I visited a company that hires out glazing equipment to site crews. It wants a walk-behind machine on wheels that grips a pane by vacuum, carries it and sets it in its frame. Crews now do this with six people or a crane. It would take 60 machines a year.

The heaviest pane is 800 kg, handled close to the machine. Panes up to 150 kg must also be set 2.5 m ahead of the front axle, or with their centre 3.8 m above the floor. The smallest pane is 1.2 x 1.0 m. Panes arrive upright on racks; those up to 400 kg may also lie flat on bearers. The operator must be able to stand a pane up, turn it through a full circle in its own plane, and swing it at least 75 degrees to one side.

Between jobs the empty machine passes gates 1.1 m wide, stands in a goods hoist 3 m deep and climbs a 10% ramp. The hoist allows 1,700 kg.

It works indoors and out, in rain and dust, for eight hours on a charge, and recharges overnight from a 230 V socket. The depots stock 24 V spares, so the system must be 24 V.

No single fault in the vacuum supply, and no loss of power, may drop a pane. The machine must refuse moves that would tip it. One person drives and operates it, often someone new to it that week. Depot mechanics want to change batteries and worn pieces with hand tools.

The customer's price leaves us a works cost of about €24,000 each. He would rather do some rarely used adjustments by hand than pay for power on every movement.

# The design

### Balancing 800 kg on a machine that fits a hoist

The machine tips about its front axle. With the boom in, the cup faces reach furthest, 1.078 m ahead of that axle, when the boom points 5 degrees up. The pane then pulls with 800 x 1.078 = 862 kg m. I want 1.25 times that from the machine, about 1,080 kg m.

Front outriggers would save weight, but they foul racks and walls, and the machine couldn't drive with a pane. So it is counterbalanced. Nearly all the ballast lies behind the rear bulkhead, where each kilogram works at more than a metre. I began with a budget of 1,300 kg; the ballast takes the estimate to about 1,500 kg.

The ballast is laser-cut steel plate, 15 to 25 mm thick. Lead would be smaller but dearer, and a cast block needs a pattern. The cost aim decides for plate.

### Reaching 2.5 m from a 3 m hoist

The tiller ends 1.66 m behind the front axle. A fixed boom reaching 2.5 m ahead would make the machine 4.2 m long, so the boom telescopes. Four stock S355 tubes nest, from 180 x 120 down to 120 x 60 mm, all with 5 mm walls. Each gap is 5 mm a side, filled by greased acetal pads nominally 4.5 mm thick.

Two stages are hydraulic, with strokes of 900 and 850 mm. The third gives 400 mm, is drawn by hand and is pinned. A third cylinder would add cost, hoses and weight at the tip for a setting that is seldom changed.

The smallest tube is the weak one. With 800 kg acting 0.8 m beyond its support, plus the head, it bends with about 6.8 kN m. At the locking-pin hole its section modulus is about 41,000 mm³, so it sees 165 MPa against a yield of 355 MPa.

### Lifting, tilting and swinging from one pump

The lift is hardest at its lowest point, 19 degrees down. The pane needs 7.85 kN x 2.04 m = 16.0 kN m, and boom and head about 3.5 more. An 80 mm cylinder at 180 bar, less a tenth for friction, pushes 81 kN on a lever of 283 mm and gives 23 kN m. With the boom level it gives 30.5 against about 21 needed.

An electric actuator would have to push nearly 70 kN over half a metre, and four more would be needed elsewhere. One 24 V, 2 kW power pack feeds all five cylinders. At 5 L/min the boom rises through its 79 degrees in about half a minute. Each circuit has a holding valve beside its cylinder, so a burst hose doesn't drop the load.

The tilt must cover 135 degrees. A 63 mm cylinder of 275 mm stroke does this through a rocker and two curved links. A pane held upright needs about 3.5 kN m. The linkage gives 5.2 with the boom down and the pane upright, and 3.7 at its upper end. At its lower end it gives 2.7, where the pane faces at least 41 degrees down and needs about as much; only the relief setting of 210 bar, which gives 3.2, leaves a margin there.

The swing works across gravity only while its pin is upright. At 90 degrees its cylinder pulls 0.87 kN m. A pin leaning 20 degrees asks for 7.85 x 0.309 x sin 20° = 0.83 kN m for the pane alone, and the head's own weight takes up the rest, so a level sensor blocks the swing beyond that lean.

### Holding and turning the glass

Four 400 mm cups at 80 kPa each pull about 9 kN and carry about 5 kN in shear. Two separate circuits feed diagonal pairs. One pair still carries 10 kN against the pane's 7.85 kN. Each valve joins tank to cups when it has no current, so a flat battery or blown fuse leaves the pane held. The warning horn has its own cell.

The head turns endlessly, so vacuum passes through a drilled spindle with O-rings. The hub turns on this fixed spindle in two taper roller bearings. At the spindle's 45 mm shoulder the pane bends it with 7.85 kN x 170 mm = 1.33 kN m, about 160 MPa allowing for the bores. The 1 mm fillet there raises it about 2.5 times, to 400 MPa; hardened and tempered 42CrMo4 of this size yields at 550 or more, and the load stands still on the spindle. A self-locking worm motor and a 17:100 gear pair give 600 N m at 1.7 rpm, enough for a full pane gripped 76 mm off centre.

Cups slide on the frame by hand and lock with star knobs. Drawn in, they span 1.00 x 0.82 m.

### Steering from the light end

At the worst reach, (1,080 − 862) / 1.358 m leaves only 160 kg on the rear wheels. The front axle therefore drives and the rear steers. Two close-set rear wheels turn on separate bearings under a hand tiller. Power steering would ease an empty machine, which puts about 800 kg on them, but the cost aim rules it out.

The front axle carries 1,500 + 800 − 160 = 2,140 kg, just inside the transaxle's 2,200 kg. The cups and ballast still to be added may use up those 60 kg, so the stronger transaxle must come with them. A 10% ramp needs about 1.9 kN, or 380 N m at the wheels; the transaxle gives 280 continuously and 750 at peak.

Two hand-swung stabilisers carry rollers about 1 m from the centre line and 9 mm above the floor. They catch a sideways lurch.

### Hoses that follow three extensions

Between the mast cheeks the lines hang in a bight that pays out the lift. Two stacked cable chains follow the powered stages, and a hanging loop follows the hand extension. Head lines pass beside the tilt pin, where tilting hardly changes their length. Steel pipes join fittings that don't move relative to each other.

### Sixty a year without tooling

No mould or die pays at this volume. Chassis, levers and lugs are laser-cut S355, welded in jigs; important bores are reamed. Covers are folded 2 mm DC01. Pins are turned, hardened and ground 42CrMo4. The head's welded parts are hot-dip galvanised, with their bores and seats masked. Cylinders, transaxle, wheels, bearings, pumps and controllers are bought.

### Building it and opening it again

The chassis is welded with its fixed weights. Drive, power pack, batteries, electrics and loose ballast go in, then covers, steering and stabilisers. The lift cylinder and outer boom are pinned in, the inner sections slide in with their pads, and the head follows.

For service, one nut and its threaded rod come out to free each pair of batteries. Hatches open over the pumps and controllers, and side screws take up wear at the boom mouths. The body cover comes off forward under the raised boom. Only oil would hold the boom there, so a steel channel is unscrewed from the deck tray beforehand and put over the lift cylinder's bare rod. It is 520 mm long and stands between the barrel and the boom's lugs, which are 528 mm apart with the boom right up. Its back goes toward the boom, so that the lugs press it onto the rod.

### Check against the brief

- 800 kg close in: missed at the worst boom angle, where the tipping margin of 1.25 leaves out the pane's thickness. This load uses 79.8% of the tipping moment, so an overload sensor set at 80% would trip with a pane over about 4 mm thick. It is set at 1.1 x 80 = 88%, which leaves 1 / 0.88 = 1.14 against tipping. To keep the 1.25, the ballast must grow by 800 x 0.005 x 1.25 = 5 kg m for every 10 mm of thickness, and for the cups needed below. The tail and the rear hood are full, so a place for it has still to be worked out.
- 150 kg at 2.5 m: met, 2.8 m, where the pane pulls with 150 x 2.8 = 420 kg m and the machine, with boom and head run out, still gives about 700. At 3.8 m high: met, 4.3 m.
- Smallest pane: met for shallow frames but missed for deep ones, which the 1.46 m crossbar may foul, as it stands out beyond the pane. Its ends must come off, to leave less than 1.2 m. How they join the bar and carry the uprights has still to be worked out.
- Upright panes, full turn: met. Flat panes: met at 2 m wide, with the boom run out so that they clear the front tyres: stood up there, 400 kg at 1.6 m pulls with 640 kg m against about 920. The buyer has still to give their greatest width. Swing of 75 degrees: 90 to one side, met only by estimate up to 500 kg with the boom in but missed at 800 kg, which would put about 1,400 kg on one front tyre rated at 1,100: half of the axle's 2,000 kg at the worst reach, and 800 x 0.309 / 0.59 = 420 from the pane's offset. So the load chart falls with swing, to 500 kg at 90 degrees with the boom in: half of the axle's 1,500 kg and 500 x 0.309 / 0.59 = 260 then put about 1,010 kg on that tyre. The head's offset adds to this, so the tyre's load must be weighed before the chart is fixed. With the boom run out to the 88% trip, the axle would carry 1,900 kg and that tyre 1,900 / 2 + 260 = 1,210, so the chart allows this pane at 90 degrees only with the boom in. The full load needs front wheels and a transaxle for 1,600 kg a side, which leaves room for the head's offset, thick panes and the added weights. They have still to be chosen and their mountings drawn.
- Gate: met at 920 mm with the frame turned upright and the cups drawn in. Hoist depth: met, 2.65 m in that pose.
- 1,700 kg: about 1,500 estimated before the added cups, ballast and stronger front axle, to be weighed.
- Ramp: met for short climbs only; how long the motor may give 380 N m has to be got from its maker, and wet grip to be tested.
- Eight hours: to be tested. Used to 80%, to spare its life, the 5 kWh battery allows 500 W on average. 24 V: met. Overnight charge: met, about six hours at 30 A plus the final taper.
- Vacuum fault or power loss: met by calculation up to 500 kg, but missed at 800 kg, where one circuit alone holds only 1.3 times the load. That must be settled against EN 13155 before sale: it asks each circuit for twice the load on building sites. Panes over 500 kg need eight cups, four to a circuit, which carry 4 x 5 = 20 kN against 15.7; four must come off for the smallest panes. Their frame, hoses and weight have still to be worked out. With 800 kg on the present four cups, the crossbar upright and one circuit lost, an upright sees about 265 MPa against a yield of 355. How long the 1.8 L tanks hold a pane against leaks without power must be tested.
- Blocking moves that tip it: to be tested at the 88% trip, with the boom running out at full speed.
- Rain and dust: to be tested.
- One operator: steering effort when empty to be tested, and the controls with people new to them.
- Hand-tool service: met for batteries, mouth pads and adjusters. The heel pads are pressed in and need the boom drawn apart. Will the depots accept that?
- Works cost: not costed; parts and hours must be added up against the €24,000 before release. Plate ballast, hand steering, the pinned extension and the hand-set cup frame serve it.

The model that follows doesn't have the eight cups, the added ballast, the stronger front wheels and transaxle or the crossbar's removable ends yet. They hold up its release.

design.py (build123d, millimetres) builds the pieces and their assembly, and ends with product, the parts list, where each made piece names the folder of its shop programs. Its other words: bodies: what moves as one, the first standing still; joins: how the copies of a body hold; joints: a tree, each at 0 in the pose drawn; stops: copies that meet at the end of a range; loops: pins that close a linkage; couples: gears, screws, belts and cables; rolls: how it runs on the floor; springs: their two ends; cables: drawn only; order: each copy with the way it comes from, and how far; show: about six seconds of the product at work; along: threaded on before the wire is fixed; carries: the load of its use; yearly: how many are made in a year; spec: the ratings, loads, sizes and flows of such a product; drives: what moves each axis; tools: tool points with their payload. Part 1 of 6:

FILE: design.py
"""Walk-behind glazing robot, 800 kg: hydraulic telescopic boom, powered head, four vacuum cups."""
import math

from build123d import *


# ---------------------------------------------------------------- chassis: x from the front axle, z from the floor
BODY_Y, BODY_TOP, BEVEL = 350, 696, 60
SHOULDER, TOP_Y = BODY_TOP - BEVEL, BODY_Y - BEVEL
SKIN, SEAM = 2, 0.25  # cover sheet; half the gap where two folded faces meet
FLOOR_Z, FLOOR_T = 135, 8
FLOOR_TOP = FLOOR_Z + FLOOR_T
SIDE_Y, SIDE_T, SIDE_TOP = 342, 6, 470
REAR_X, FRONT_X, WALL_T, FRONT_WALL_T = -1009, -222, 12, 8  # inner faces of the bulkheads
PLATFORM_Z, NOSE_X, NOSE_CORNER = 425, 130, 80
DECK_Z, DECK_TOP, DECK_T, DECK_STEP = PLATFORM_Z + WALL_T, 478, 4, 15
TRAY_X, TRAY_RIM, TRAY_LEAN = -190, 48, 8
PROP_L, PROP_W, PROP_H, PROP_T = 520, 58, 36, 8  # goes over the lift cylinder's rod to hold the raised boom; kept under the front tray screws
TRAY_SCREWS = [(-165, -265), (-165, 265), (60, -200), (60, 200)]
TRAY_SLOTS = [(62, 5, -141, 2), (87, 12, -102, 3), (127, 22, -141, 3), (165, 24, -102, 3), (205, 24, -141, 3)]  # y, width, first x, count
SLOT_L, SLOT_PITCH = 38, 78
BEAM_Y, BEAM_T, SADDLE_Z, SADDLE_X, SADDLE_W = 165, 15, 235, 55, 55
SADDLE_Y = BEAM_Y + BEAM_T / 2
SADDLE_SCREWS = [(x, y) for x in (-44, 44) for y in (-18, 18)]
GUARD_Y, GUARD_TOP_X, GUARD_LOW, GUARD_WING = 165, 118, (75, 160), 25
GUARD_SCREWS = [(66, -142), (66, 142)]
TAIL_X, TAIL_Y, TAIL_CORNER, TAIL_Z, TAIL_TOP = -1562, 219, 83, 442, 554
TAIL_WALL, TAIL_LID, TAIL_FRONT, TAIL_GROOVE, TAIL_WINDOW = 6, 12, -1290, 12, (-1424, -1334, 474, 520)
KEEL_T, KEEL_TOP, KEEL_KNEE, WEIGHT_TOP = 8, 425, -716, 435
SENSOR_AT, SENSOR_PITCH, SENSOR_T = (-1075, 515), 60, 10

# Counterweight. The machine tips about its front axle. With the boom in, the load reaches furthest 5 degrees above level: 800 kg x 1.078 m
# against 1080 kg m of the machine, a margin of 1.25. So all of the counterweight but two plates lies behind the rear bulkhead
BALLAST_T, BALLAST_X, BALLAST_L, BALLAST_W = 25, -1157, 262, 420
BALLAST_RODS, BALLAST_LAYERS = [(0, -130), (0, 130)], (4, 4, 1)  # plates inside the skirt, above it, and under the hood's bevel
BELLY_T, BELLY_STEP, BULKHEAD_WEIGHTS, WHEEL_SWEEP, WHEEL_HORN_X = 15, 15, 11, 300, -1135  # the steered tyres sweep a radius of 287
KINGPIN_WEIGHT, KINGPIN_WEIGHT_T, AXLE_WEIGHT_D = (-204, 280, 60, 396), 20, 186  # between the rear tyres: back, front, bottom, top; inside their rims

# covers
SPLIT_REAR, SPLIT_FRONT, SILL_TOP, SPLIT = -1015, -474, 270, 1
HOOD_LOW, HOOD_CHIN = 445, (-217, 480)
HOOD_CREST, HOOD_BROW, HOOD_LIP = (-410, BODY_TOP), (-341, SHOULDER), (-202, 559)
HOOD_CUT = [(-407, HOOD_LOW), (SPLIT_FRONT + SPLIT, 510)]
HOOD_Y, HOOD_OPEN = BODY_Y + 0.5, 22
HINGE_Y, HINGE_W, HINGE_LEAF, HINGE_T, HINGE_HOLE, HINGE_PITCH = 210, 40, 25, 3, 17, 22
REAR_HOOD_X, REAR_HOOD_CORNER, REAR_HOOD_LOW = -1310, 139, 556
TAB_Y, TAB_Z = 150, 585  # the rear hood's screws
HATCH_X, HATCH_L, HATCH_LOW, HATCH_Y, HATCH_LAP = -724, 402, 424, 120, 25
HATCH_SIDE_SCREWS = [(HATCH_X + s * 187, 618) for s in (-1, 1)]
HATCH_LOW_SCREWS = [(HATCH_X + s * 150, 436) for s in (-1, 1)]
HATCH_TOP_SCREWS = [(HATCH_X + s * x, y) for s in (-1, 1) for x, y in ((187, 274), (135, 132))]
HANDLE_L, HANDLE_W, HANDLE_DEEP, HANDLE_Z = 78, 28, 14, 467
HOOD_HANDLE, HOOD_HANDLE_ANGLE, REAR_HANDLE = (-420, 510), -45, (-1139, 74)
VENT_END, VENT_TOP, VENT_PITCH, VENT_W = -267, 387, 10, 4
VENT_LENGTHS = [205, 205, 205, 145, 145, 145, 145, 135, 125]
STOP_BUTTON, FILLER_X, FILLER_SCREW_R = (-975, -198), -605, 28
INLET_AT, INLET_D, EARTH_STUD_AT, EARTH_SCREW_AT = (-970, 555), 26, (-970, 605), (315, 605)  # on the left side
ISOLATOR_AT, TRANSMITTER_Z, DEVICE_HOLE = (-972, 198), 535, 22.3  # on the left side; 22 mm control devices, IEC 60947-5-1
MAGNET, MAGNETS = (32, 7), [(-60, 0), (60, 0)]  # in the transmitter's back

# mast
CHEEK_Y, CHEEK_T, FAIRING_Y, FAIRING_T, WEB_T = 62, 12, 108, 3, 6
MAST_FACE = [(-974, 690), (-747, 690), (-747, 812), (-1068, 1293), (-1124, 1283), (-974, 795)]
MAST_FLARE, MAST_LAND = [0, 33, 33, 90, 31, 31], 4
MAST_WEB = [(-712, 660), (-712, 738), (-900, 885)]
MAST_BACK = [(-1005, 695), (-1005, 795), (-1083, 1050)]
GAUGES, LAMPS, KEY_SWITCH_AT = [(-28, 185), (28, 185)], [(-28, 130), (28, 130)], (0, 75)  # on the mast's back, toward the operator
PIVOT, PIVOT_BOSS_D, PIVOT_BOSS_Y = (-1112, 1346), 40, 102

# inside the body
BATTERY, BATTERY_X, BATTERY_Y, POLE = (244, 190, 262), (-874, -630), 233, (90, 60, 13)  # 6 V blocks; a pole's place and height
CLAMP_X, CLAMP_W, CLAMP_T, BATTERY_PLAY = -482, 40, 8, 0.8
PACK_SCREWS = [(x, y) for x in (-492, -468) for y in (-80, 80)]
MANIFOLD_X, MANIFOLD_TOP, BANK_SCREW_Y = -480, 330, 42
CHARGER, CHARGER_PITCH = (0, 360), 180
SHELF_Z, SHELF_T, SHELF_FRONT, SHELF_Y, SHELF_RIM = 470, 5, -500, 330, 45
SHELF_SCREW_Z, SHELF_SIDE_X, SHELF_REAR_Y = 498, (-950, -780), (150, 290)
UNITS = {  # place on the shelf, distance between the two screws
    "Traction controller": ((-900, -255), 170), "Valve controller": ((-900, -135), 150), "Main contactor": ((-745, -285), 70),
    "Rotator driver": ((-745, -130), 100), "Horn": ((-590, -115), 70), "Control fuse box": ((-590, -168), 130)}
PUMPS, PUMP_PITCH, TANKS, TANK_PITCH = [(-900, 145), (-900, 260)], 170, [(-655, 145), (-655, 260)], 266
FOOT_T = 3
BOARD_PLACES, BOARD, BOARD_LIFT = [(-645, -256), (-553, -256)], (120, 80, 1.6), 12  # one board for each vacuum circuit
BOARD_HOLES = [(x, y) for x in (-54, 54) for y in (-34, 34)]
BOARD_PLUGS = {"supply": (-40, 30), "pump": (-12, 30), "lamp": (14, 30), "horn": (40, 30), "tank": (-32, -31), "enable": (-6, -31), "release": (36, -31)}

# wheels and steering
TYRE_R, TYRE_HALF, TREAD_N, TREAD_DEEP = 200, 93, 32, 5  # 16 x 7.50-8
RIM_R, RIM_HALF, RIM_SEAT, RIM_WELL, RIM_T, DISC_Z, DISC_T = 108, 72, 99, 84, 3, 15, 5
FRONT_WHEEL_Y, REAR_WHEEL_Y, KINGPIN_X, STUD_CIRCLE = 295, 131, -1358, 100
TAPER = (45, 75, 20, 15.5)  # 32009: bore, outside, width, outer ring's width
BALL = (30, 55, 13)  # 6006
WHEEL_BEARING_Y, AXLE_D = (85, 147), 40
HOUSING_D, SHOULDER_D, SEAL_W, END_WASHER_T, SHIM_T = 88, 55, 8, 8, 1
STEER_LOW, KINGPIN_LOW, KINGPIN_END_D, KEY = 420, 165, 30, (8, 7, 40)
STEER_LOCK, STOP_R, STOP_D, STOP_Z, FINGER_HALF = 80, 62, 20, 402, 16
BRACKET_Y, BRACKET_T, BRACKET_TOP, BRACKET_FRONT = 25.5, 6, 600, -1327
TILLER_PIN, TILLER_LOCK, TILLER_BACK = (-1474, 582), (-1478, 632), 60
FOOT_LOW, LOW_SWITCH_AT = 26, (30, 7)  # from the tiller's pin: the foot that stops it under the bridge, and the switch that the foot covers from 50 degrees on
STRUT_ENDS, STRUT_L, STRUT_STROKE, STRUT_RISE, STRUT_STUD = [(-5, 185), (-42, -12)], 205, 60, 11, 16  # gas spring on the left, from the tiller's pin
PLUNGER_PIN, PLUNGER_TRAVEL, PLUNGER_BOSS = 10, 6, (26, 10)
STEM, STEM_LOW, STEM_KNEE, STEM_LEAN, NECK_L, NECK_IN = (40, 50, 3), 568, 970, 28, 105, 45
SWITCH_AT, SWITCH_SCREWS = (-1405, 39), [(9, -11), (9, 1)]
GRIP_Z, GRIP_D = 180, 30

# stabilisers, about their hinge pin
ARM_AT, ARM_LEAN, ARM_Y, ARM_T, ARM_HALF, ARM_END = (393, 211), 13, 20, 6, 23, -684
EAR_GAP, LUG_Z, LUG_R = ARM_Y + ARM_T + 0.5, ARM_HALF + ARM_T + 1, 40
ROLLER_X, ROLLER_Z, ROLLER_D, ROLLER_L = -630, -16, 76, 82
LATCH_SCREWS, LATCH_Z, LATCH_PULL = [(x, y) for x in (-96, -58) for y in (-16, 16)], LUG_Z + WALL_T / 2, 12
LATCH_D, LATCH_FOOT = 12, 4

# ---------------------------------------------------------------- boom: u along it from the pivot, v up from its axis
BOOM_ANGLE, BOOM_RAISE, PIVOT_V, MITRE = 19, 79, 116, 20
TUBE_WALL, COLLAR_T, COLLAR_L = 5, 5, 56
PAD_T = 4.5  # nominal: pads are kept from 3 to 6 thick in steps of 0.5, and chosen for each pair of tubes as measured, to leave 0.5 a side; they run greased
SECTIONS = [(120, 180, -42, 1255), (100, 160, -40, 1320), (80, 140, -35, 1385), (60, 120, -30, 1500)]  # width, height, heel, mouth
STROKES = (900, 850, 400)
HEEL_PAD_D, HEEL_PAD_SPIGOT, HEEL_PAD_U = 44, 20, 35
TOP_PAD_L, TOP_PAD_W, TOP_PAD_PITCH = 110, (80, 60, 40), 50  # as wide as each heel's flat, so that they bear beside the webs
STRAP_U, STRAP_T = (1292, 1346), 12  # across the first boom's lower lip; the lift pad does the same for the outer boom
MOUTH_PAD_L, MOUTH_PAD_W, MOUTH_PAD_U, MOUTH_PAD_PITCH = 56, (90, 70, 50), 34, 20
ADJUSTER_V, ADJUSTER_D, ADJUSTER_L, ADJUSTER_TAKE_UP = (34, 20, 8), 30, 15, 3
LOCK_PIN_AT, LOCK_PIN_D, LOCK_HOLES = (1372, -32), 16, {2: 16.5, 3: 19}  # wider in the extension, so that its pads carry the head and the pin stays free
SIDE_HOLES = [(559 + s * u, v) for s in (-1, 1) for u, v in ((59, 57), (57, 40), (47, 27))]
LIFT_BASE, LIFT_ROD, LIFT_EYE_W, LIFT_BOSS_L = (295, -160), (1180, -138), 40, 14
LIFT_BASE_D, LIFT_PAD, LIFT_LUG = 40, (-66, 104, 100, 12), (-62, 52)  # the pad above the lugs: its ends, width and thickness; the ends of their feet
BASE_SCREW_L, BASE_SPOT_D, BASE_SPOT_DEEP = 16, 9, 5  # each set screw stands this deep in a spot hole of the base pin
TELE_Y, TELE_V, TELE_PINS, TELE_EYE_W, LUG_T = 28, 124, (130, 1275, 1347), 24, 8
LUG_PLATE = (-36, 172, 56, 6)  # under the pivot block and round the rear lugs, welded all round: its ends, half width and thickness
GUIDE_U, HOSE_GUIDE = 1150, (200, 47, 28, 6)  # the screw that steadies the first cylinder; the hoop under the boom: place, half width, depth, rod
GLAND_U, GLAND_T, TELE_2_L, TAIL_BLOCK = 1278, 12, 1010, (50, 60, 57)
GLAND_SCREWS = [(y, v) for y in (-20, 20) for v in (-23, 23)]
BRIDGE_T, BRIDGE_U, BRIDGE_Y = 10, ((1234, 1290), (1303, 1359)), 142
STAY_U, STAY_T, STAY_SCREWS = 420, 3, [(436, 135), (452, 135)]
VALVE_T, VALVE_PORT_X, VALVE_PORT_END, VALVE_SCREW_Y, SOCKET = 25, 22, 40, 12, 12
TELE_VALVE = (767, 24)
PIPE_D, PIPE_WALL, PIPE_R, PIPE_Y, PIPE_V, FEED_V = 10, 1.5, 15, -24, 162, 180
TELE_PORTS, FEED_PORTS = (190, 1140), (295, 1222)
CHAIN_Y, CHAIN_W, CHAIN_H, CHAIN_PITCH = 105, 70, 30, 42
TROUGH_U, TROUGH_V, TROUGH_SCREWS = (255, 740), 22, [(320, 52), (680, 52)]
CHANNEL_HALF, CHANNEL_U, CHANNEL_V, CHANNEL_H, GUIDE_END = 39, (370, 1290), 120, 40, 1225
COVER_U, COVER_V, COVER_H, POST_D = (620, 1410), 192, 29, 16
POSTS = [[(u, CHAIN_Y + y) for y in (-27, 27)] for u in (1262, 1331)]
CHAINS = [(700, TROUGH_V + SKIN, (250, 63), (365, CHANNEL_V - SKIN)), (960, CHANNEL_V + SKIN, (495, 55), (600, COVER_V - SKIN))]  # fixed end, floor, loop and its radius, upper run and its roof

# nose and tilt linkage
NOSE_Y, NOSE_T, TRUNNION_T, CLAW_T, PLAY = 39, 12, 8, 8, 0.5
HITCH, CLAW_SCREW = [(1480, 82), (1480, -82)], (1480, -124)
NOSE_SCREWS = [(1545, 128), (1565, 70), (1612, 88), (1617, 44)]
NOSE_SPACER, NOSE_SPACER_D, NOSE_SPACER_L = (1711, -10), 22, 112
COUPLER_SCREWS, COUPLER_V = [(1506, 180), (1506, 204)], (202, 228)
TRUNNION, ROCKER_PIN, ROD_PIN, TILT_PIN = (1470, 238), (1603, -3), (1552, 227), (1774, -39)
ROCKER_Y, ROCKER_T, LINK_T, TILT_UP, TILT_DOWN = 15, 12, 10, 15, 120
TILT_CLOSED, TILT_STROKE, TILT_VALVE, TILT_VALVE_Y, TILT_PORT_RUN, TILT_PORT_END = 50, 275, (-170, -8), 46, 120, 52
STUB_D, STUB_L, STUB_HEAD = 25, 24, 3

# ---------------------------------------------------------------- head: x forward and z up from the tilt pin
LINK_PIN, SWING_X, FORK_Z, FORK_T, FORK_REAR = (34, 112), 100, 62, 15, 64
CARRIER_WEB_X, CARRIER_WEB_T = 48, 10
FORK_PLATE_T, FORK_SCREWS = 6, [(80 + 25 * k, -58 - 10 * k) for k in range(3)]
LEVER_Z, LEVER_T, LEVER_PIN, SWING_TRUNNION, SWING_WEB_Y = 21, 12, (105, -177), (-65, -155), -24
LEVER_FOOT, LEVER_WAIST = 45, (162, 32)  # half the edge on the rotator base, which spans the spindle's bore; the waist clears the carrier at full swing
SWING_RANGE, SWING_STROKE, SWING_VALVE_X, SWING_PORT_RUN = (-30, 90), 300, -170, 103
BASE_X, BASE_T, ROTATOR_Z, HUB_BEARINGS, HUB_END = 197, 20, 17, (239, 319), 324
FLANGE_D, FLANGE_T, FLANGE_SCREW_R, SPINDLE_FILLET = 134, 10, 56, 1  # the spindle's
LEVEL_SENSOR_Z, LEVEL_SENSOR_PITCH, LEVEL_SENSOR_T = 93, 44, 16  # above the rotator's axis, behind its base
UNION_BORE, UNION_SEALS, UNION_PORTS = 45.6, (266, 279, 292), [(272.5, -120), (285.5, -60)]  # rotary union for both vacuum circuits: x and angle
O_RING, O_RING_GROOVE, UNION_CHANNEL, UNION_RELIEF = (45, 3.5), (50.9, 4.6), (50, 4.6), (62, 2)  # diameter and width of each
UNION_WAYS, UNION_HOLE, PORT_D, PORT_DEEP = [(-12, -8), (12, -8)], 4, 9.73, 7.5  # ports Rp1/8, which seal in their thread
MODULE, PINION_TEETH, WHEEL_TEETH, BACKLASH = 3, 17, 100, 0.25
GEAR_CENTRES = MODULE * (PINION_TEETH + WHEEL_TEETH) / 2
RING_X, RING_T, RING_BORE, RING_SCREW_R, SPOKE_T, SPOKES = 229, 25, 256, 137, 6, 6
PINION_X, PINION_T, OUTPUT_D, PINION_KEY, GUARD_GAP = 219, 30, 22, (6, 6, 28), 5
GEARBOX_SCREWS = [(46 * math.cos(math.radians(a)), 46 * math.sin(math.radians(a))) for a in (-90, -30, 30, 90)]
BAR, BAR_CORNER, BAR_X, BAR_END, DOUBLER_END = (50, 6), 9, 285, 730, 165  # hot-finished section, EN 10210
UPRIGHT, UPRIGHT_Y, UPRIGHT_L, SLEEVE_WALL, SLEEVE_L, SLEEVE_PLAY = (40, 4), 663, 920, 4, 60, 1
BAR_STOP_Y, UPRIGHT_STOP_Z = 716, 450  # screws in the rear faces keep the sleeves on
CUP_D, CUP_Z, CUP_LIP_X, CUP_TRAVEL, STEM_BOSS_D, STEM_BOSS_L, CUP_PORT = 400, 409, 409, 10, 30, 50, (20, -55)
STEM_D, STEM_BACK, STEM_COLLAR_D, STEM_FLANGE, CUP_SCREW_R = 20, 10, 23, (66, 6), 25
KNOB_STUD, KNOB_BOSS, DOG, INDEX_D, INDEX_PITCH = 40, (20, 12), (7, 5), 7.5, 100  # each knob's dog point drops into an index hole

# fits; bores, threads, seats and seal faces are masked for zinc and paint, so these hold on the coated pieces
PIN_PLAY, PRESS, PAD_PRESS, SEAL_PRESS, PIN_HEAD = 0.05, 0.02, 0.08, 0.15, 5
CLIPS = {16: (15.2, 1), 20: (19, 1.2), 22: (21, 1.2), 25: (23.9, 1.2), 30: (28.6, 1.5)}  # DIN 471: groove, thickness
CLIP_SHAPES = {16: (3.7, 2.2, 1.7, 3.4, 3.3), 20: (4, 2.6, 2, 4, 3.6), 22: (4.2, 2.8, 2, 4, 3.6), 25: (4.4, 3, 2, 4, 4.2), 30: (5, 3.5, 2, 4, 4.2)}  # lug, back, hole, lug's width, gap
SHIMS, CLIP_PLAY = {20: 28, 25: 35, 30: 42}, 0.2  # DIN 988: outside diameter
BUSHES = {25: 28, 30: 34}  # wrapped bushes: outside diameter
PITCH = {3: 0.5, 5: 0.8, 6: 1, 8: 1.25, PORT_D: 0.907, 10: 1.5, 12: 1.75, 16: 2}
X, Y, Z = Vector(1, 0, 0), Vector(0, 1, 0), Vector(0, 0, 1)
CUT = Mode.SUBTRACT


# ================================================================ frames
def side(y):
    """A sketch in x and z whose thickness runs from y to the right of the machine."""
    return Pos(0, y, 0) * Rot(90, 0, 0)


def pair(inner, t, frame=Pos()):
    return [frame * side(-inner), frame * side(inner + t)]


def across(x):
    """A sketch in y and z whose thickness runs forward from x."""
    return Plane.YZ.offset(x).location


def aim(at, way):
    return Plane(origin=at, z_dir=way).location


def point(frame, *xyz):
    return (frame * Pos(*xyz)).position


def way(frame, *xyz):
    return (point(frame, *xyz) - frame.position).normalized()


def xz(p, y=0):
    return (p[0], y, p[1])


def heading(a, b):
    return math.degrees(math.atan2(b[1] - a[1], b[0] - a[0]))


def polar(r, degrees):
    return (r * math.cos(math.radians(degrees)), r * math.sin(math.radians(degrees)))


def from_to(a, b):
    """x from a toward b, both in x and z."""
    return Pos(xz(a)) * Rot(0, -heading(a, b), 0)


def mouth(k, v):
    """Where the mitred mouth of boom section k lies at height v."""
    return SECTIONS[k][3] - v * math.tan(math.radians(MITRE))


BOOM = Pos(xz(PIVOT)) * Rot(0, BOOM_ANGLE, 0) * Pos(0, 0, -PIVOT_V)
HEAD = Pos(point(BOOM, *xz(TILT_PIN)))
ROTATOR = HEAD * Pos(0, 0, ROTATOR_Z) * across(0)
GEARMOTOR = ROTATOR * Pos(0, GEAR_CENTRES, BASE_X)
LIFT = BOOM * from_to(LIFT_BASE, LIFT_ROD)
TELE_1 = BOOM * Pos(TELE_PINS[0], -TELE_Y, TELE_V)
TELE_2 = BOOM * Pos(GLAND_U, TELE_Y, TELE_V)
TILT = BOOM * from_to(TRUNNION, ROD_PIN)
SWING = HEAD * Pos(*SWING_TRUNNION) * Rot(0, 0, heading(SWING_TRUNNION, LEVER_PIN))
KINGPIN = Pos(KINGPIN_X, 0, 0)
NECK = Pos(TILLER_PIN[0], 0, STEM_KNEE) * Rot(0, -STEM_LEAN, 0)
TILLER_HEAD = NECK * Pos(0, 0, NECK_L - NECK_IN)
ARMS = [Pos(FRONT_X - EAR_GAP, s * ARM_AT[0], ARM_AT[1]) * Rot(-s * ARM_LEAN, 0, 0) for s in (-1, 1)]
FRONT_WHEELS = [Pos(0, s * FRONT_WHEEL_Y, TYRE_R) * Rot(-s * 90, 0, 0) for s in (-1, 1)]
REAR_AXLE_ENDS = [Pos(KINGPIN_X, 0, TYRE_R) * Rot(-s * 90, 0, 0) for s in (-1, 1)]
REAR_WHEELS = [end * Pos(0, 0, REAR_WHEEL_Y) for end in REAR_AXLE_ENDS]
HALVES = [ROTATOR * Rot(0, 0, a) for a in (180, 0)]
UPRIGHT_X = BAR_X + BAR[0] / 2 + SLEEVE_PLAY + SLEEVE_WALL + UPRIGHT[0] / 2
HOLDER_W = UPRIGHT[0] + 2 * (SLEEVE_PLAY + SLEEVE_WALL)
CORNERS = [half * Pos(UPRIGHT_Y, z, UPRIGHT_X) for half in HALVES for z in (-CUP_Z, CUP_Z)]
HOLDERS = [corner * Pos(-SLEEVE_PLAY, 0, -SLEEVE_PLAY) for corner in CORNERS]
STEMS = [holder * Pos((HOLDER_W + STEM_BOSS_D) / 2, 0, -STEM_BOSS_L / 2 - STEM_BACK) for holder in HOLDERS]
CUPS = [stem * Pos(0, 0, STEM_BACK + STEM_BOSS_L + CUP_TRAVEL) * Rot(0, 0, 140 * (k // 2)) for k, stem in enumerate(STEMS)]
CUP_H = CUP_LIP_X - (UPRIGHT_X - SLEEVE_PLAY + STEM_BOSS_L / 2 + CUP_TRAVEL)
LINK_END = point(BOOM.inverse() * HEAD, *xz(LINK_PIN))
LINK_END = (LINK_END.X, LINK_END.Z)
LIFT_PIN = point(BOOM, *xz(LIFT_BASE))
LIFT_PIN = (LIFT_PIN.X, LIFT_PIN.Z)
HINGE_LEAN = 90 - heading(HOOD_CHIN, HOOD_LIP)
HINGE_X = HOOD_CHIN[0] - (HOOD_CHIN[1] - DECK_TOP) * math.tan(math.radians(HINGE_LEAN))
HINGES = [Pos(HINGE_X, s * HINGE_Y, DECK_TOP) for s in (-1, 1)]
HINGE_UPPER = Rot(0, 90 + HINGE_LEAN, 0)
VALVES = [BOOM * side(-SECTIONS[0][0] / 2) * Pos(*TELE_VALVE), TILT * side(-TILT_VALVE_Y) * Pos(*TILT_VALVE), SWING * Pos(SWING_VALVE_X, 0, -30) * Rot(180, 0, 0)]
LIFT_VALVE = LIFT * Pos(290, 0, -60) * Rot(180, 0, 0)
KNUCKLE = polar(9, 45 - HINGE_LEAN / 2)
PANEL = Plane(origin=xz(MAST_BACK[1]), x_dir=-Y, z_dir=xz(polar(1, heading(*MAST_BACK[1:]) + 90))).offset(WEB_T).location
STRUT_BALLS = [(TILLER_PIN[0] + x, TILLER_PIN[1] + z) for x, z in STRUT_ENDS]
STRUT, STRUT_FITTED = Pos(0, BRACKET_Y + BRACKET_T, 0) * from_to(*STRUT_BALLS) * Rot(-90, 0, 0), math.dist(*STRUT_ENDS)
BOARDS = [Pos(*at) * Rot(0, 0, -90) for at in BOARD_PLACES]


# ================================================================ features
def outline(points, r=0, mode=Mode.ADD):
    """A face through corners (x, y), rounded by r, and round discs (x, y, radius); a negative radius is a hollow."""
    spots = [(*p, 0)[:3] for p in points]
    if sum(a[0] * b[1] - a[1] * b[0] for a, b in zip(spots, spots[1:] + spots[:1])) < 0:
        spots.reverse()
    lines, edges = [], []
    for (x0, y0, r0), (x1, y1, r1) in zip(spots, spots[1:] + spots[:1]):
        angle = math.atan2(y1 - y0, x1 - x0) + math.asin((r0 - r1) / math.hypot(x1 - x0, y1 - y0))
        out = Vector(math.sin(angle), -math.cos(angle))
        lines.append((Vector(x0, y0) + out * r0, Vector(x1, y1) + out * r1))
    for (a, b), (c, _) in zip(lines, lines[1:] + lines[:1]):
        edges.append(Edge.make_line(a, b))
        if (c - b).length > 1e-6:
            edges.append(Edge.make_tangent_arc(b, b - a, c))
    face = Face(Wire(edges))
    if r:
        face = face.fillet_2d(r, [v for v in face.vertices() if any(not p[2] and math.dist(p[:2], (v.X, v.Y)) < 1e-6 for p in spots)])
    add(face, mode=mode)


def holes(d, *places):
    with Locations(*places):
        Circle(d / 2, mode=CUT)


def window(x0, x1, y0, y1, r):
    with Locations(((x0 + x1) / 2, (y0 + y1) / 2)):
        RectangleRounded(x1 - x0, y1 - y0, r, mode=CUT)


def block(x0, x1, y0, y1, z0, z1, r=0, mode=Mode.ADD):
    box = Solid.make_box(x1 - x0, y1 - y0, z1 - z0, Plane((x0, y0, z0)))
    add(box.fillet(r, box.edges().filter_by(Axis.Z)) if r else box, mode=mode)


def rod(d, a, b, mode=Mode.ADD):
    run = Vector(b) - Vector(a)
    add(Solid.make_cylinder(d / 2, run.length, Plane(origin=a, z_dir=run)), mode=mode)


def hexagon(af, a, b, mode=Mode.ADD):
    run = Vector(b) - Vector(a)
    face = Face(Wire.make_polygon([polar(af / math.sqrt(3), 60 * k) for k in range(6)]))
    add(Solid.extrude(face.moved(aim(a, run)), run), mode=mode)


def half_section(points):
    """The sketch of a turned piece, as (radius, z)."""
    with BuildSketch(Plane.XZ) as section:
        outline(points)
    return section.sketch


def tapped_end(d, depth, z=0, floor=0, frame=Pos()):
    """A blind tapped hole down the axis from z, with its core hole and drill point."""
    core, floor = (d - PITCH[d]) / 2, floor or depth + 3 * PITCH[d]
    steps = [(0, 0), (d / 2, 0), (d / 2, depth), (core, depth), (core, floor), (0, floor + 0.6 * core)]
    add(revolve(half_section([(r, z - h) for r, h in steps]), Axis.Z, mode=Mode.PRIVATE).moved(frame), mode=CUT)


def mirrored(half):
    """A whole outline from its half on one side of the centre line."""
    return [*half, *[(p[0], -p[1], *p[2:]) for p in reversed(half)]]


def inset(points, backs):
    """The corners of an anticlockwise polygon once each side has moved inward by its own amount."""
    spots, corners = [Vector(p) for p in points], []
    for k, spot in enumerate(spots):
        before, after = (spot - spots[k - 1]).normalized(), (spots[(k + 1) % len(spots)] - spot).normalized()
        corner = spot + (after * backs[k - 1] - before * backs[k]) / before.cross(after).Z
        corners.append((corner.X, corner.Y))
    return corners


def folded(facets, bends, t, r):
    """Sheet metal from the facets of its outer skin. Pairs in bends are folded at inner radius r; other neighbours meet at a seam."""
    facets = [[Vector(p) for p in facet] for facet in facets]
    middle = sum((p for facet in facets for p in facet), Vector()) / sum(map(len, facets))
    normals, solids, roots = [], [], {}
    for facet in facets:
        normal = sum((a.cross(b) for a, b in zip(facet, facet[1:] + facet[:1])), Vector()).normalized()
        if normal.dot(facet[0] - middle) < 0:
            facet.reverse()
            normal = -normal
        normals.append(normal)

    def skin_radius(i, j):  # negative in a valley
        return -r if sum(normals[i].dot(p - facets[i][0]) for p in facets[j]) > 0 else r + t

    for i, facet in enumerate(facets):
        plane, backs, others = Plane(origin=facet[0], z_dir=normals[i]), [], []
        for a, b in zip(facet, facet[1:] + facet[:1]):
            j = next((j for j, other in enumerate(facets) if j != i and a in other and b in other), None)
            half = 0 if j is None else math.tan(math.radians(normals[i].get_angle(normals[j]) / 2))
            backs.append(0 if j is None else abs(skin_radius(i, j)) * half if (i, j) in bends or (j, i) in bends else t * half + SEAM)
            others.append(j)
        corners = [plane.from_local_coords(p) for p in inset([tuple(plane.to_local_coords(p))[:2] for p in facet], backs)]
        roots.update({(i, j): ends for j, ends in zip(others, zip(corners, corners[1:] + corners[:1]))})
        solids.append(Solid.extrude(Face(Wire.make_polygon(corners)), normals[i] * -t))
    for i, j in bends:
        along, start = normals[i].cross(normals[j]).normalized(), roots[i, j][0]
        spans = [sorted((p - start).dot(along) for p in roots[key]) for key in ((i, j), (j, i))]
        ends = sorted((p for p in facets[i] if p in facets[j]), key=along.dot)
        reliefs = [t * (sum(p in facets[m] and p in facets[n] for m, n in bends) > 1) for p in ends]  # where two bends meet
        a, b = start + along * (max(spans[0][0], spans[1][0]) + reliefs[0]), start + along * (min(spans[0][1], spans[1][1]) - reliefs[1])
        section = Face(Wire.make_polygon([a, b, b - normals[i] * t, a - normals[i] * t]))
        solids.append(Solid.revolve(section, normals[i].get_angle(normals[j]), Axis(a - normals[i] * skin_radius(i, j), along)))
    return solids[0].fuse(*solids[1:], tol=1e-4)


def strip(points, t, r, place):
    """A strip folded at each inner point of its profile; place(point, 0 or 1) gives its two edges."""
    facets = [[place(a, 0), place(b, 0), place(b, 1), place(a, 1)] for a, b in zip(points, points[1:])]
    return folded(facets, [(k, k + 1) for k in range(len(facets) - 1)], t, r)


def skirted(top, z, rims, t):
    """A panel at height z with rings of facets round all its sides but the last; rims are (corners, z)."""
    rings = [[(*p, height) for p in corners] for corners, height in [(top, z), *rims]]
    facets, bends = [rings[0]], []
    for k in range(len(top) - 1):
        for level, (upper, lower) in enumerate(zip(rings, rings[1:])):
            bends.append((len(facets) - 1 if level else 0, len(facets)))
            facets.append([upper[k], upper[k + 1], lower[k + 1], lower[k]])
    return facets, bends


def gear(teeth):
    """Involute teeth of 20 degrees, the first on +x."""
    pitch, pressure = MODULE * teeth / 2, math.radians(20)
    base, tip, root = pitch * math.cos(pressure), pitch + MODULE, pitch - 1.25 * MODULE

    def half(r):
        angle = math.acos(min(base / r, 1))
        return math.degrees((math.pi * MODULE / 2 - BACKLASH) / (2 * pitch) + math.tan(pressure) - pressure - math.tan(angle) + angle)

    low, edges = max(base, root), []
    for k in range(teeth):
        middle = 360 * k / teeth
        for s in (-1, 1):
            edges.append(Edge.make_three_point_arc(*[polar(r, middle + s * half(r)) for r in (low, (low + tip) / 2, tip)]))
            if root < low:
                edges.append(Edge.make_line(polar(root, middle + s * half(low)), polar(low, middle + s * half(low))))
        edges.append(Edge.make_three_point_arc(*[polar(tip, middle + s * half(tip)) for s in (-1, 0, 1)]))
        edges.append(Edge.make_three_point_arc(*[polar(root, middle + a) for a in (half(low), 180 / teeth, 360 / teeth - half(low))]))
    add(Face(Wire(edges)))


# ================================================================ turned and sawn families
def collar(outside, bore, length, lead=0.5):
    with BuildPart() as ring:
        Cylinder(outside / 2, length, align=(Align.CENTER, Align.CENTER, Align.MIN))
        Hole(bore / 2)
        if lead:
            chamfer(ring.edges().filter_by(GeomType.CIRCLE), lead)
    return ring.part


def tube(w, h, wall, length, corner=None):
    """Hollow section along z from 0; its corners are those of EN 10219 unless given."""
    corner = corner or 2 * wall
    with BuildPart() as bar:
        with BuildSketch():
            RectangleRounded(w, h, corner)
            RectangleRounded(w - 2 * wall, h - 2 * wall, corner - wall, mode=CUT)
        extrude(amount=length)
    return bar.part


def pin(d, grip, room, head):
    """A pivot pin, shank toward -z, with a groove for a DIN 471 circlip; without a head it is tapped for a keeper plate."""
    r, (groove, clip), top = (d - PIN_PLAY) / 2, CLIPS[d], d / 2 + 4
    seat, end = -grip - room, -grip - 6
    crown = [(0, PIN_HEAD), (top - 1, PIN_HEAD), (top, PIN_HEAD - 1), (top, 0), (r, 0)] if head else [(0, 0), (r - 0.5, 0), (r, -0.5)]
    with BuildPart() as shaft:
        revolve(half_section([*crown, (r, seat), (groove / 2, seat), (groove / 2, seat - clip - 0.1), (r, seat - clip - 0.1), (r, end + 1), (r - 1, end), (0, end)]), Axis.Z)
        if not head:
            tapped_end(8, 16)
    return shaft.part


def housing(length, first, second, bore=TAPER[1] - 7):
    """A tube with seats for two 32009 bearings, whose shoulders lie at first and second."""
    r, seat, land = HOUSING_D / 2, (TAPER[1] - PRESS) / 2, bore / 2
    with BuildPart() as hub:
        revolve(half_section([(seat + 1, 0), (r - 1, 0), (r, 1), (r, length - 1), (r - 1, length), (seat + 1, length), (seat, length - 1),
                              (seat, second), (land, second), (land, first), (seat, first), (seat, 1)]), Axis.Z)
    return hub.part


def pipe(points, d=PIPE_D, wall=PIPE_WALL):
    with BuildPart() as line:
        with BuildLine() as path:
            FilletPolyline(*points, radius=PIPE_R)
        with BuildSketch(Plane(origin=points[0], z_dir=Vector(points[1]) - Vector(points[0]))):
            Circle(d / 2)
            if wall:
                Circle(d / 2 - wall, mode=CUT)
        sweep(path=path.wire())
    return line.part


# ================================================================ chassis
CLAMP_RODS, CLAMP_Z = [(CLAMP_X, s * BATTERY_Y) for s in (-1, 1)], FLOOR_TOP + BATTERY[2]
FILLER_SCREWS = [(FILLER_X + x, y) for x, y in (polar(FILLER_SCREW_R, 120 * k) for k in range(3))]
CHARGER_SCREWS = [(CHARGER[0] + s * CHARGER_PITCH / 2, CHARGER[1]) for s in (-1, 1)]
HINGE_HOLES = [s * HINGE_Y + e * HINGE_PITCH / 2 for s in (-1, 1) for e in (-1, 1)]
STOP_POSTS = [polar(STOP_R, s * (STEER_LOCK + math.degrees(math.asin((FINGER_HALF + STOP_D / 2) / STOP_R)))) for s in (-1, 1)]
DRIVE_CABLE_HOLE, DRIVE_CABLE_D, HOSE_WINDOW = (-128, 385), 44, (-910, -790, 530, 630)
TILLER_CABLE_HOLE, SENSOR_CABLE_HOLE, REAR_CABLE_D = (-130, 672), (-245, 531), 22


def nose_plan(back, step):
    """The plan of the front deck, step inside the bumper's edge."""
    edge = [(back, -BODY_Y), (NOSE_X - NOSE_CORNER, -BODY_Y), (NOSE_X, NOSE_CORNER - BODY_Y)]
    return inset(mirrored(edge), [step] * 5 + [0])


def tail_plan(front, step):
    edge = [(front, TAIL_Y), (TAIL_X + TAIL_CORNER, TAIL_Y), (TAIL_X, TAIL_Y - TAIL_CORNER)]
    return inset(mirrored(edge), [step] * 5 + [0])


def make_floor():
    with BuildPart() as floor:
        with BuildSketch():
            outline(mirrored([(REAR_X, SIDE_Y), (FRONT_X, SIDE_Y)]))
            holes(8, *PACK_SCREWS, *CLAMP_RODS)
            holes(20, (-860, 0), (-260, 0))  # drains
        extrude(amount=FLOOR_T)
    return floor.part


def make_side_plate():
    arch = FRONT_X + WALL_T
    with BuildPart() as plate:
        with BuildSketch():
            outline([(REAR_X - WALL_T, FLOOR_Z), (arch, FLOOR_Z), (arch, 311), (-95, PLATFORM_Z - 8), (-95, PLATFORM_Z), (FRONT_X, PLATFORM_Z), (FRONT_X, SIDE_TOP),
                     (HATCH_X + 75, SIDE_TOP), (HATCH_X + 50, SIDE_TOP - 25), (HATCH_X - 50, SIDE_TOP - 25), (HATCH_X - 75, SIDE_TOP), (-1071, SIDE_TOP)])
            window(VENT_END - max(VENT_LENGTHS) - 5, VENT_END + 5, VENT_TOP - len(VENT_LENGTHS) * VENT_PITCH, VENT_TOP + VENT_PITCH, 8)
            holes(5, *HATCH_LOW_SCREWS)
        extrude(amount=SIDE_T)
    return plate.part


def make_rear_bulkhead():
    inner, top = BODY_Y - SKIN - PLAY, BODY_TOP - SKIN - PLAY
    half = [(SIDE_Y, FLOOR_Z), (SIDE_Y, SIDE_TOP + 2), (inner, SIDE_TOP + 10), (inner, SHOULDER - 2), (TOP_Y - 2, top)]
    with BuildPart() as wall:
        with BuildSketch():
            outline([*half, *[(-y, z) for y, z in reversed(half)]])
            holes(8, *[(s * y, SHELF_SCREW_Z) for s in (-1, 1) for y in SHELF_REAR_Y])
            holes(REAR_CABLE_D, TILLER_CABLE_HOLE, SENSOR_CABLE_HOLE)
            holes(5, EARTH_SCREW_AT)
            for _, y in CLAMP_RODS:  # the battery clamps hook in here
                window(y - CLAMP_W / 2 - 3, y + CLAMP_W / 2 + 3, CLAMP_Z - 4, CLAMP_Z + CLAMP_T, 2)
        extrude(amount=WALL_T)
    return wall.part


def make_front_bulkhead():
    with BuildPart() as wall:
        with BuildSketch():
            outline([(-SIDE_Y, FLOOR_Z), (SIDE_Y, FLOOR_Z), (SIDE_Y, PLATFORM_Z), (-SIDE_Y, PLATFORM_Z)])
            holes(5, *CHARGER_SCREWS)
            holes(DRIVE_CABLE_D, DRIVE_CABLE_HOLE)
        extrude(amount=FRONT_WALL_T)
    return wall.part


def make_mast_cheek():
    rim = inset(MAST_FACE, [-flare - MAST_LAND for flare in MAST_FLARE])
    with BuildPart() as cheek:
        with BuildSketch():
            outline([(REAR_X, FLOOR_TOP), (rim[1][0], FLOOR_TOP), *rim[2:]])
            holes(30, PIVOT)
            holes(LIFT_BASE_D, LIFT_PIN)
            window(*HOSE_WINDOW, 25)
            holes(8, *[(x, SHELF_SCREW_Z) for x in SHELF_SIDE_X])
        extrude(amount=CHEEK_T)
    return cheek.part


def make_mast_weight():  # it joins a cheek to its keel
    with BuildPart() as weight:
        with BuildSketch():
            outline([(REAR_X + 8, FLOOR_TOP + 8), (KEEL_KNEE, FLOOR_TOP + 8), (KEEL_KNEE, WEIGHT_TOP), (REAR_X + 8, WEIGHT_TOP)], 10)
        extrude(amount=BALLAST_T)
    return weight.part


def make_keel():  # carries the mast's moment to both bulkheads
    with BuildPart() as keel:
        with BuildSketch():
            outline([(REAR_X, FLOOR_TOP), (FRONT_X, FLOOR_TOP), (FRONT_X, FLOOR_TOP + 70), (KEEL_KNEE, KEEL_TOP), (REAR_X, KEEL_TOP)])
        extrude(amount=KEEL_T)
    return keel.part


def mast_fairing(s):
    rim_y = CHEEK_Y + CHEEK_T + FAIRING_T * math.cos(math.atan((FAIRING_Y - CHEEK_Y - CHEEK_T - FAIRING_T) / max(MAST_FLARE)))  # the top facet's inner edge lies on the cheek
    face = [Vector(xz(p, s * FAIRING_Y)) for p in MAST_FACE]
    rim = [Vector(xz(p, s * rim_y)) for p in inset(MAST_FACE, [-flare for flare in MAST_FLARE])]
    slope = Plane(origin=face[3], z_dir=(face[4] - face[3]).cross(rim[3] - face[3]))
    centre = slope.intersect(Axis(xz(PIVOT), Y))
    with BuildPart() as fairing:
        add(folded([face, *[[face[k], face[k + 1], rim[k + 1], rim[k]] for k in range(1, 5)]], [(0, k) for k in range(1, 5)], FAIRING_T, FAIRING_T))
        rod(PIVOT_BOSS_D + 5, centre - slope.z_dir * 5, centre + slope.z_dir * 5, CUT)
        if s > 0:  # way in for the lift cylinder's pin
            rod(LIFT_BASE_D + 4, xz(LIFT_PIN, FAIRING_Y - 5), xz(LIFT_PIN, FAIRING_Y + 5), CUT)
    return fairing.part


def make_right_mast_fairing():
    return mast_fairing(-1)


def make_left_mast_fairing():
    return mast_fairing(1)


def make_mast_web():
    with BuildPart() as web:
        add(strip(MAST_WEB, WEB_T, 15, lambda p, k: xz(p, (2 * k - 1) * CHEEK_Y)))
    return web.part


def make_mast_back():
    with BuildPart() as back:
        add(strip(MAST_BACK, WEB_T, 15, lambda p, k: xz(p, (2 * k - 1) * CHEEK_Y)))
        for d, places in ((PORT_D, GAUGES), (DEVICE_HOLE, [*LAMPS, KEY_SWITCH_AT])):
            for at in places:
                rod(d, point(PANEL, *at, 1), point(PANEL, *at, -WEB_T - 1), CUT)
    return back.part


def pin_boss(outside, length, screw, z, bore=30):
    """A boss with a set screw on -x that keeps its pin from turning."""
    with BuildPart() as boss:
        add(collar(outside, bore, length))
        rod(screw, (0, 0, z), (-outside, 0, z), CUT)
    return boss.part


def make_pivot_boss():
    return pin_boss(PIVOT_BOSS_D, PIVOT_BOSS_L, 6, PIVOT_BOSS_L - 7)


PIVOT_BOSS_L, MAST_BOSS_D, MAST_BOSS_L = PIVOT_BOSS_Y - CHEEK_Y - CHEEK_T, 60, CHEEK_Y - LIFT_EYE_W / 2 - 1


def make_mast_boss():
    return pin_boss(MAST_BOSS_D, MAST_BOSS_L, 8, MAST_BOSS_L / 2, LIFT_BASE_D)


def make_axle_beam():
    seat = SADDLE_Z + BEAM_T
    with BuildPart() as beam:
        with BuildSketch():
            outline([(FRONT_X + FRONT_WALL_T, FLOOR_TOP), (-100, FLOOR_TOP), (-SADDLE_X - 8, seat), (SADDLE_X, seat), (SADDLE_X, PLATFORM_Z), (FRONT_X + FRONT_WALL_T, PLATFORM_Z)])
            holes(120, (-130, 300))
        extrude(amount=BEAM_T)
    return beam.part


def make_axle_saddle():
    with BuildPart() as saddle:
        with BuildSketch():
            RectangleRounded(2 * SADDLE_X, SADDLE_W, 3)
            holes(10, *SADDLE_SCREWS)
        extrude(amount=BEAM_T)
    return saddle.part


def make_front_platform():
    with BuildPart() as platform:
        with BuildSketch():
            outline(nose_plan(FRONT_X, 0))
            holes(6, *GUARD_SCREWS)
            for front, y0, y1 in ((40, -140, 140), (10, -300, -205), (10, 205, 300)):  # under the deck
                window(FRONT_X + 36, front, y0, y1, 25)
        extrude(amount=WALL_T)
    return platform.part


def make_front_deck():
    plan = nose_plan(FRONT_X, DECK_STEP)
    with BuildPart() as deck:
        add(folded(*skirted(plan, DECK_TOP, [(plan, DECK_Z)], DECK_T), DECK_T, 8))
        with BuildSketch(Plane.XY.offset(DECK_TOP)):
            with Locations(*TRAY_SCREWS, *[(HINGE_X + HINGE_HOLE, y) for y in HINGE_HOLES]):
                Circle(2.5)
        extrude(amount=-DECK_T, mode=CUT)
    return deck.part


def make_rear_platform():
    with BuildPart() as platform:
        with BuildSketch():
            outline(tail_plan(REAR_X - WALL_T, -3))
            holes(HOUSING_D + 0.4, (KINGPIN_X, 0))
            holes(12, *[(BALLAST_X + x, y) for x, y in BALLAST_RODS])
        extrude(amount=WALL_T)
    return platform.part


def make_tail_skirt():
    with BuildPart() as skirt:
        add(strip(tail_plan(REAR_X - WALL_T, 0), TAIL_WALL, 8, lambda p, k: (*p, k * (TAIL_TOP - TAIL_LID - TAIL_GROOVE - TAIL_Z))))
        with BuildSketch(Plane.XZ):
            x0, x1, z0, z1 = TAIL_WINDOW
            with Locations(((x0 + x1) / 2, (z0 + z1) / 2 - TAIL_Z)):
                RectangleRounded(x1 - x0, z1 - z0, 12)
        extrude(amount=TAIL_Y, both=True, mode=CUT)
        for x, z in unit_screws(SENSOR_AT, SENSOR_PITCH):
            rod(6, (x, -TAIL_Y, z - TAIL_Z), (x, TAIL_WALL - TAIL_Y, z - TAIL_Z), CUT)
    return skirt.part


def make_tail_weight():  # the top one carries the deck and shows in the groove under it
    with BuildPart() as weight:
        with BuildSketch():
            outline(tail_plan(TAIL_FRONT, TAIL_WALL + 2), 10)
            holes(HOUSING_D + 12, (KINGPIN_X, 0))
        extrude(amount=BALLAST_T)
    return weight.part


def make_tail_deck():
    with BuildPart() as deck:
        with BuildSketch():
            outline(tail_plan(TAIL_FRONT, 0), 3)
            holes(HOUSING_D + 0.4, (KINGPIN_X, 0))
        extrude(amount=TAIL_LID)
    return deck.part


def make_hood_tab():
    with BuildPart() as tab:
        with BuildSketch():
            outline([(-20, 0), (20, 0), (0, TAB_Z - TAIL_TOP, 14)])
            holes(6, (0, TAB_Z - TAIL_TOP))
        extrude(amount=TAIL_WALL)
    return tab.part


STEER_HEAD_Z = STEER_LOW - SEAL_W - 2


def make_steering_head():
    return housing(TAIL_TOP - STEER_HEAD_Z, STEER_LOW + TAPER[2] - STEER_HEAD_Z, TAIL_TOP - TAPER[2] - STEER_HEAD_Z)


def make_steering_stop():
    with BuildPart() as post:
        rod(STOP_D, (0, 0, 0), (0, 0, TAIL_Z - WALL_T - STOP_Z))
    return post.part


def make_stabiliser_ear():
    with BuildPart() as ear:
        with BuildSketch():
            outline([(0, 160), (40, 160), (64, 262), (0, 262)])
        extrude(amount=WALL_T)
    return ear.part


def make_stabiliser_lug():
    notch, deep = LATCH_D / 2 + 0.3, LUG_R - 10
    with BuildPart() as lug:
        with BuildSketch():
            outline([(EAR_GAP, 35), (-16, 35), (-LUG_R, 12), (-LUG_R, notch), (-deep, notch), (-deep, -notch), (-LUG_R, -notch), (-LUG_R, -12), (-29, -29), (-12, -LUG_R),
                     (-notch, -LUG_R), (-notch, -deep), (notch, -deep), (notch, -LUG_R), (12, -LUG_R), (EAR_GAP, -22)])
            holes(25, (0, 0))
        extrude(amount=WALL_T)
    return lug.part


def ballast(corners):
    with BuildPart() as plate:
        with BuildSketch():
            outline(corners, 10)
            holes(18, *BALLAST_RODS)
        extrude(amount=BALLAST_T)
    return plate.part


def hood_plan(step):
    """What fits in the rear hood, step inside its skin, about the ballast's middle."""
    back, y, corner = max(REAR_HOOD_X + step - BALLAST_X, -BALLAST_L / 2), BODY_Y - step, REAR_HOOD_X + REAR_HOOD_CORNER + step * math.tan(math.radians(22.5)) - BALLAST_X
    return mirrored([(BALLAST_L / 2, y), (corner, y), (back, y + back - corner)])


def make_ballast_plate():
    return ballast(mirrored([(-BALLAST_L / 2, BALLAST_W / 2), (BALLAST_L / 2, BALLAST_W / 2)]))


def make_wide_ballast_plate():
    return ballast(hood_plan(12))


def make_top_ballast_plate():
    return ballast(hood_plan(37))


def make_belly_weight():  # under the rear platform
    with BuildPart() as weight:
        with BuildSketch():
            outline(tail_plan(REAR_X - WALL_T, BELLY_STEP))
            holes(2 * STOP_R + STOP_D + 16, (KINGPIN_X, 0))
        extrude(amount=BELLY_T)
    return weight.part

def make_bulkhead_weight():  # between the rear bulkhead and the steered tyres
    wall, y = REAR_X - WALL_T, SIDE_Y - 4
    with BuildPart() as weight:
        with BuildSketch():
            outline(mirrored([(wall, y), (wall - 10, y), (WHEEL_HORN_X, y + WHEEL_HORN_X - wall + 10)]))
            holes(2 * WHEEL_SWEEP, (KINGPIN_X, 0))
        extrude(amount=BALLAST_T)
    return weight.part


# ================================================================ covers
COVER_R, HANDLE_PLAY, CLINCH_D = 3, 0.4, 6.4
HOOD_HANDLES = [Pos(xz(HOOD_HANDLE, s * HOOD_Y)) * Rot(0, -HOOD_HANDLE_ANGLE, 0) * Rot(-s * 90, 0, 0) for s in (-1, 1)]
REAR_HANDLES = [Pos(REAR_HANDLE[0], s * REAR_HANDLE[1], BODY_TOP) for s in (-1, 1)]
HATCH_HANDLE = Pos(0, -BODY_Y - SKIN, HANDLE_Z) * Rot(90, 0, 0)
HATCHES = [Pos(HATCH_X, 0, 0) * Rot(0, 0, a) for a in (0, 180)]
GROMMET = aim((REAR_HOOD_X + 46, 0, SHOULDER + 46), Z - X)


def handle_holes(*places):
    with Locations(*places):
        Box(HANDLE_L + HANDLE_PLAY, HANDLE_W + HANDLE_PLAY, 4 * SKIN, mode=CUT)


def make_body_cover():
    flank = [(SPLIT_REAR, SHOULDER), (SPLIT_REAR, SILL_TOP), (FRONT_X - SPLIT, SILL_TOP), (FRONT_X - SPLIT, HOOD_LOW),
             *[(x - SPLIT, z) for x, z in HOOD_CUT], (SPLIT_FRONT, SHOULDER)]
    facets = [[(x, y, BODY_TOP) for x, y in mirrored([(SPLIT_REAR, TOP_Y), (SPLIT_FRONT, TOP_Y)])]]
    for s in (-1, 1):
        facets.append([(SPLIT_REAR, s * TOP_Y, BODY_TOP), (SPLIT_FRONT, s * TOP_Y, BODY_TOP), (SPLIT_FRONT, s * BODY_Y, SHOULDER), (SPLIT_REAR, s * BODY_Y, SHOULDER)])
        facets.append([xz(p, s * BODY_Y) for p in flank])
    opening, rail, sill = HATCH_L / 2 - HATCH_LAP - 2, TOP_Y - 20, HATCH_LOW + HATCH_LAP
    with BuildPart() as cover:
        add(folded(facets, [(0, 1), (1, 2), (0, 3), (3, 4)], SKIN, COVER_R))
        with BuildSketch(Plane.YZ.offset(HATCH_X)):  # two openings under each hatch, with a rail between them
            for s in (-1, 1):
                outline([(s * y, z) for y, z in ((HATCH_Y + HATCH_LAP, BODY_TOP), (rail, BODY_TOP), (rail, SHOULDER), (HATCH_Y + HATCH_LAP, SHOULDER))])
                outline([(s * y, z) for y, z in ((TOP_Y + 30, BODY_TOP), (TOP_Y, BODY_TOP - 30), (TOP_Y, sill), (BODY_Y, sill), (BODY_Y, BODY_TOP))])
        extrude(amount=opening, both=True, mode=CUT)
        with BuildSketch(Plane.XY.offset(BODY_TOP)):
            outline(mirrored([(SPLIT_REAR - 1, FAIRING_Y + 1.5), (MAST_FACE[1][0] + 1, FAIRING_Y + 1.5), (MAST_FACE[1][0] + MAST_FLARE[1] + MAST_LAND + 2, CHEEK_Y + CHEEK_T)]))
            with Locations(*[(x, s * y) for x, y in HATCH_TOP_SCREWS for s in (-1, 1)]):
                Circle(CLINCH_D / 2)
            with Locations(STOP_BUTTON, ISOLATOR_AT):
                Circle(DEVICE_HOLE / 2)
            with Locations((FILLER_X, 0)):
                Circle(20)
            with Locations(*FILLER_SCREWS):
                Circle(3)
        extrude(amount=-SKIN, mode=CUT)
        with BuildSketch(Plane.XZ):
            with Locations(*HATCH_SIDE_SCREWS):
                Circle(CLINCH_D / 2)
            with Locations(*HATCH_LOW_SCREWS):
                Circle(3)
            for row, length in enumerate(VENT_LENGTHS):
                with Locations((VENT_END - length / 2, VENT_TOP - row * VENT_PITCH)):
                    SlotOverall(length, VENT_W)
        extrude(amount=BODY_Y, both=True, mode=CUT)
        with BuildSketch(Plane.XZ.offset(-BODY_Y)):
            with Locations(INLET_AT):
                Circle(INLET_D / 2 + 0.25)
            with Locations(EARTH_STUD_AT):
                Circle(2.5)
        extrude(amount=SKIN, mode=CUT)
    return cover.part
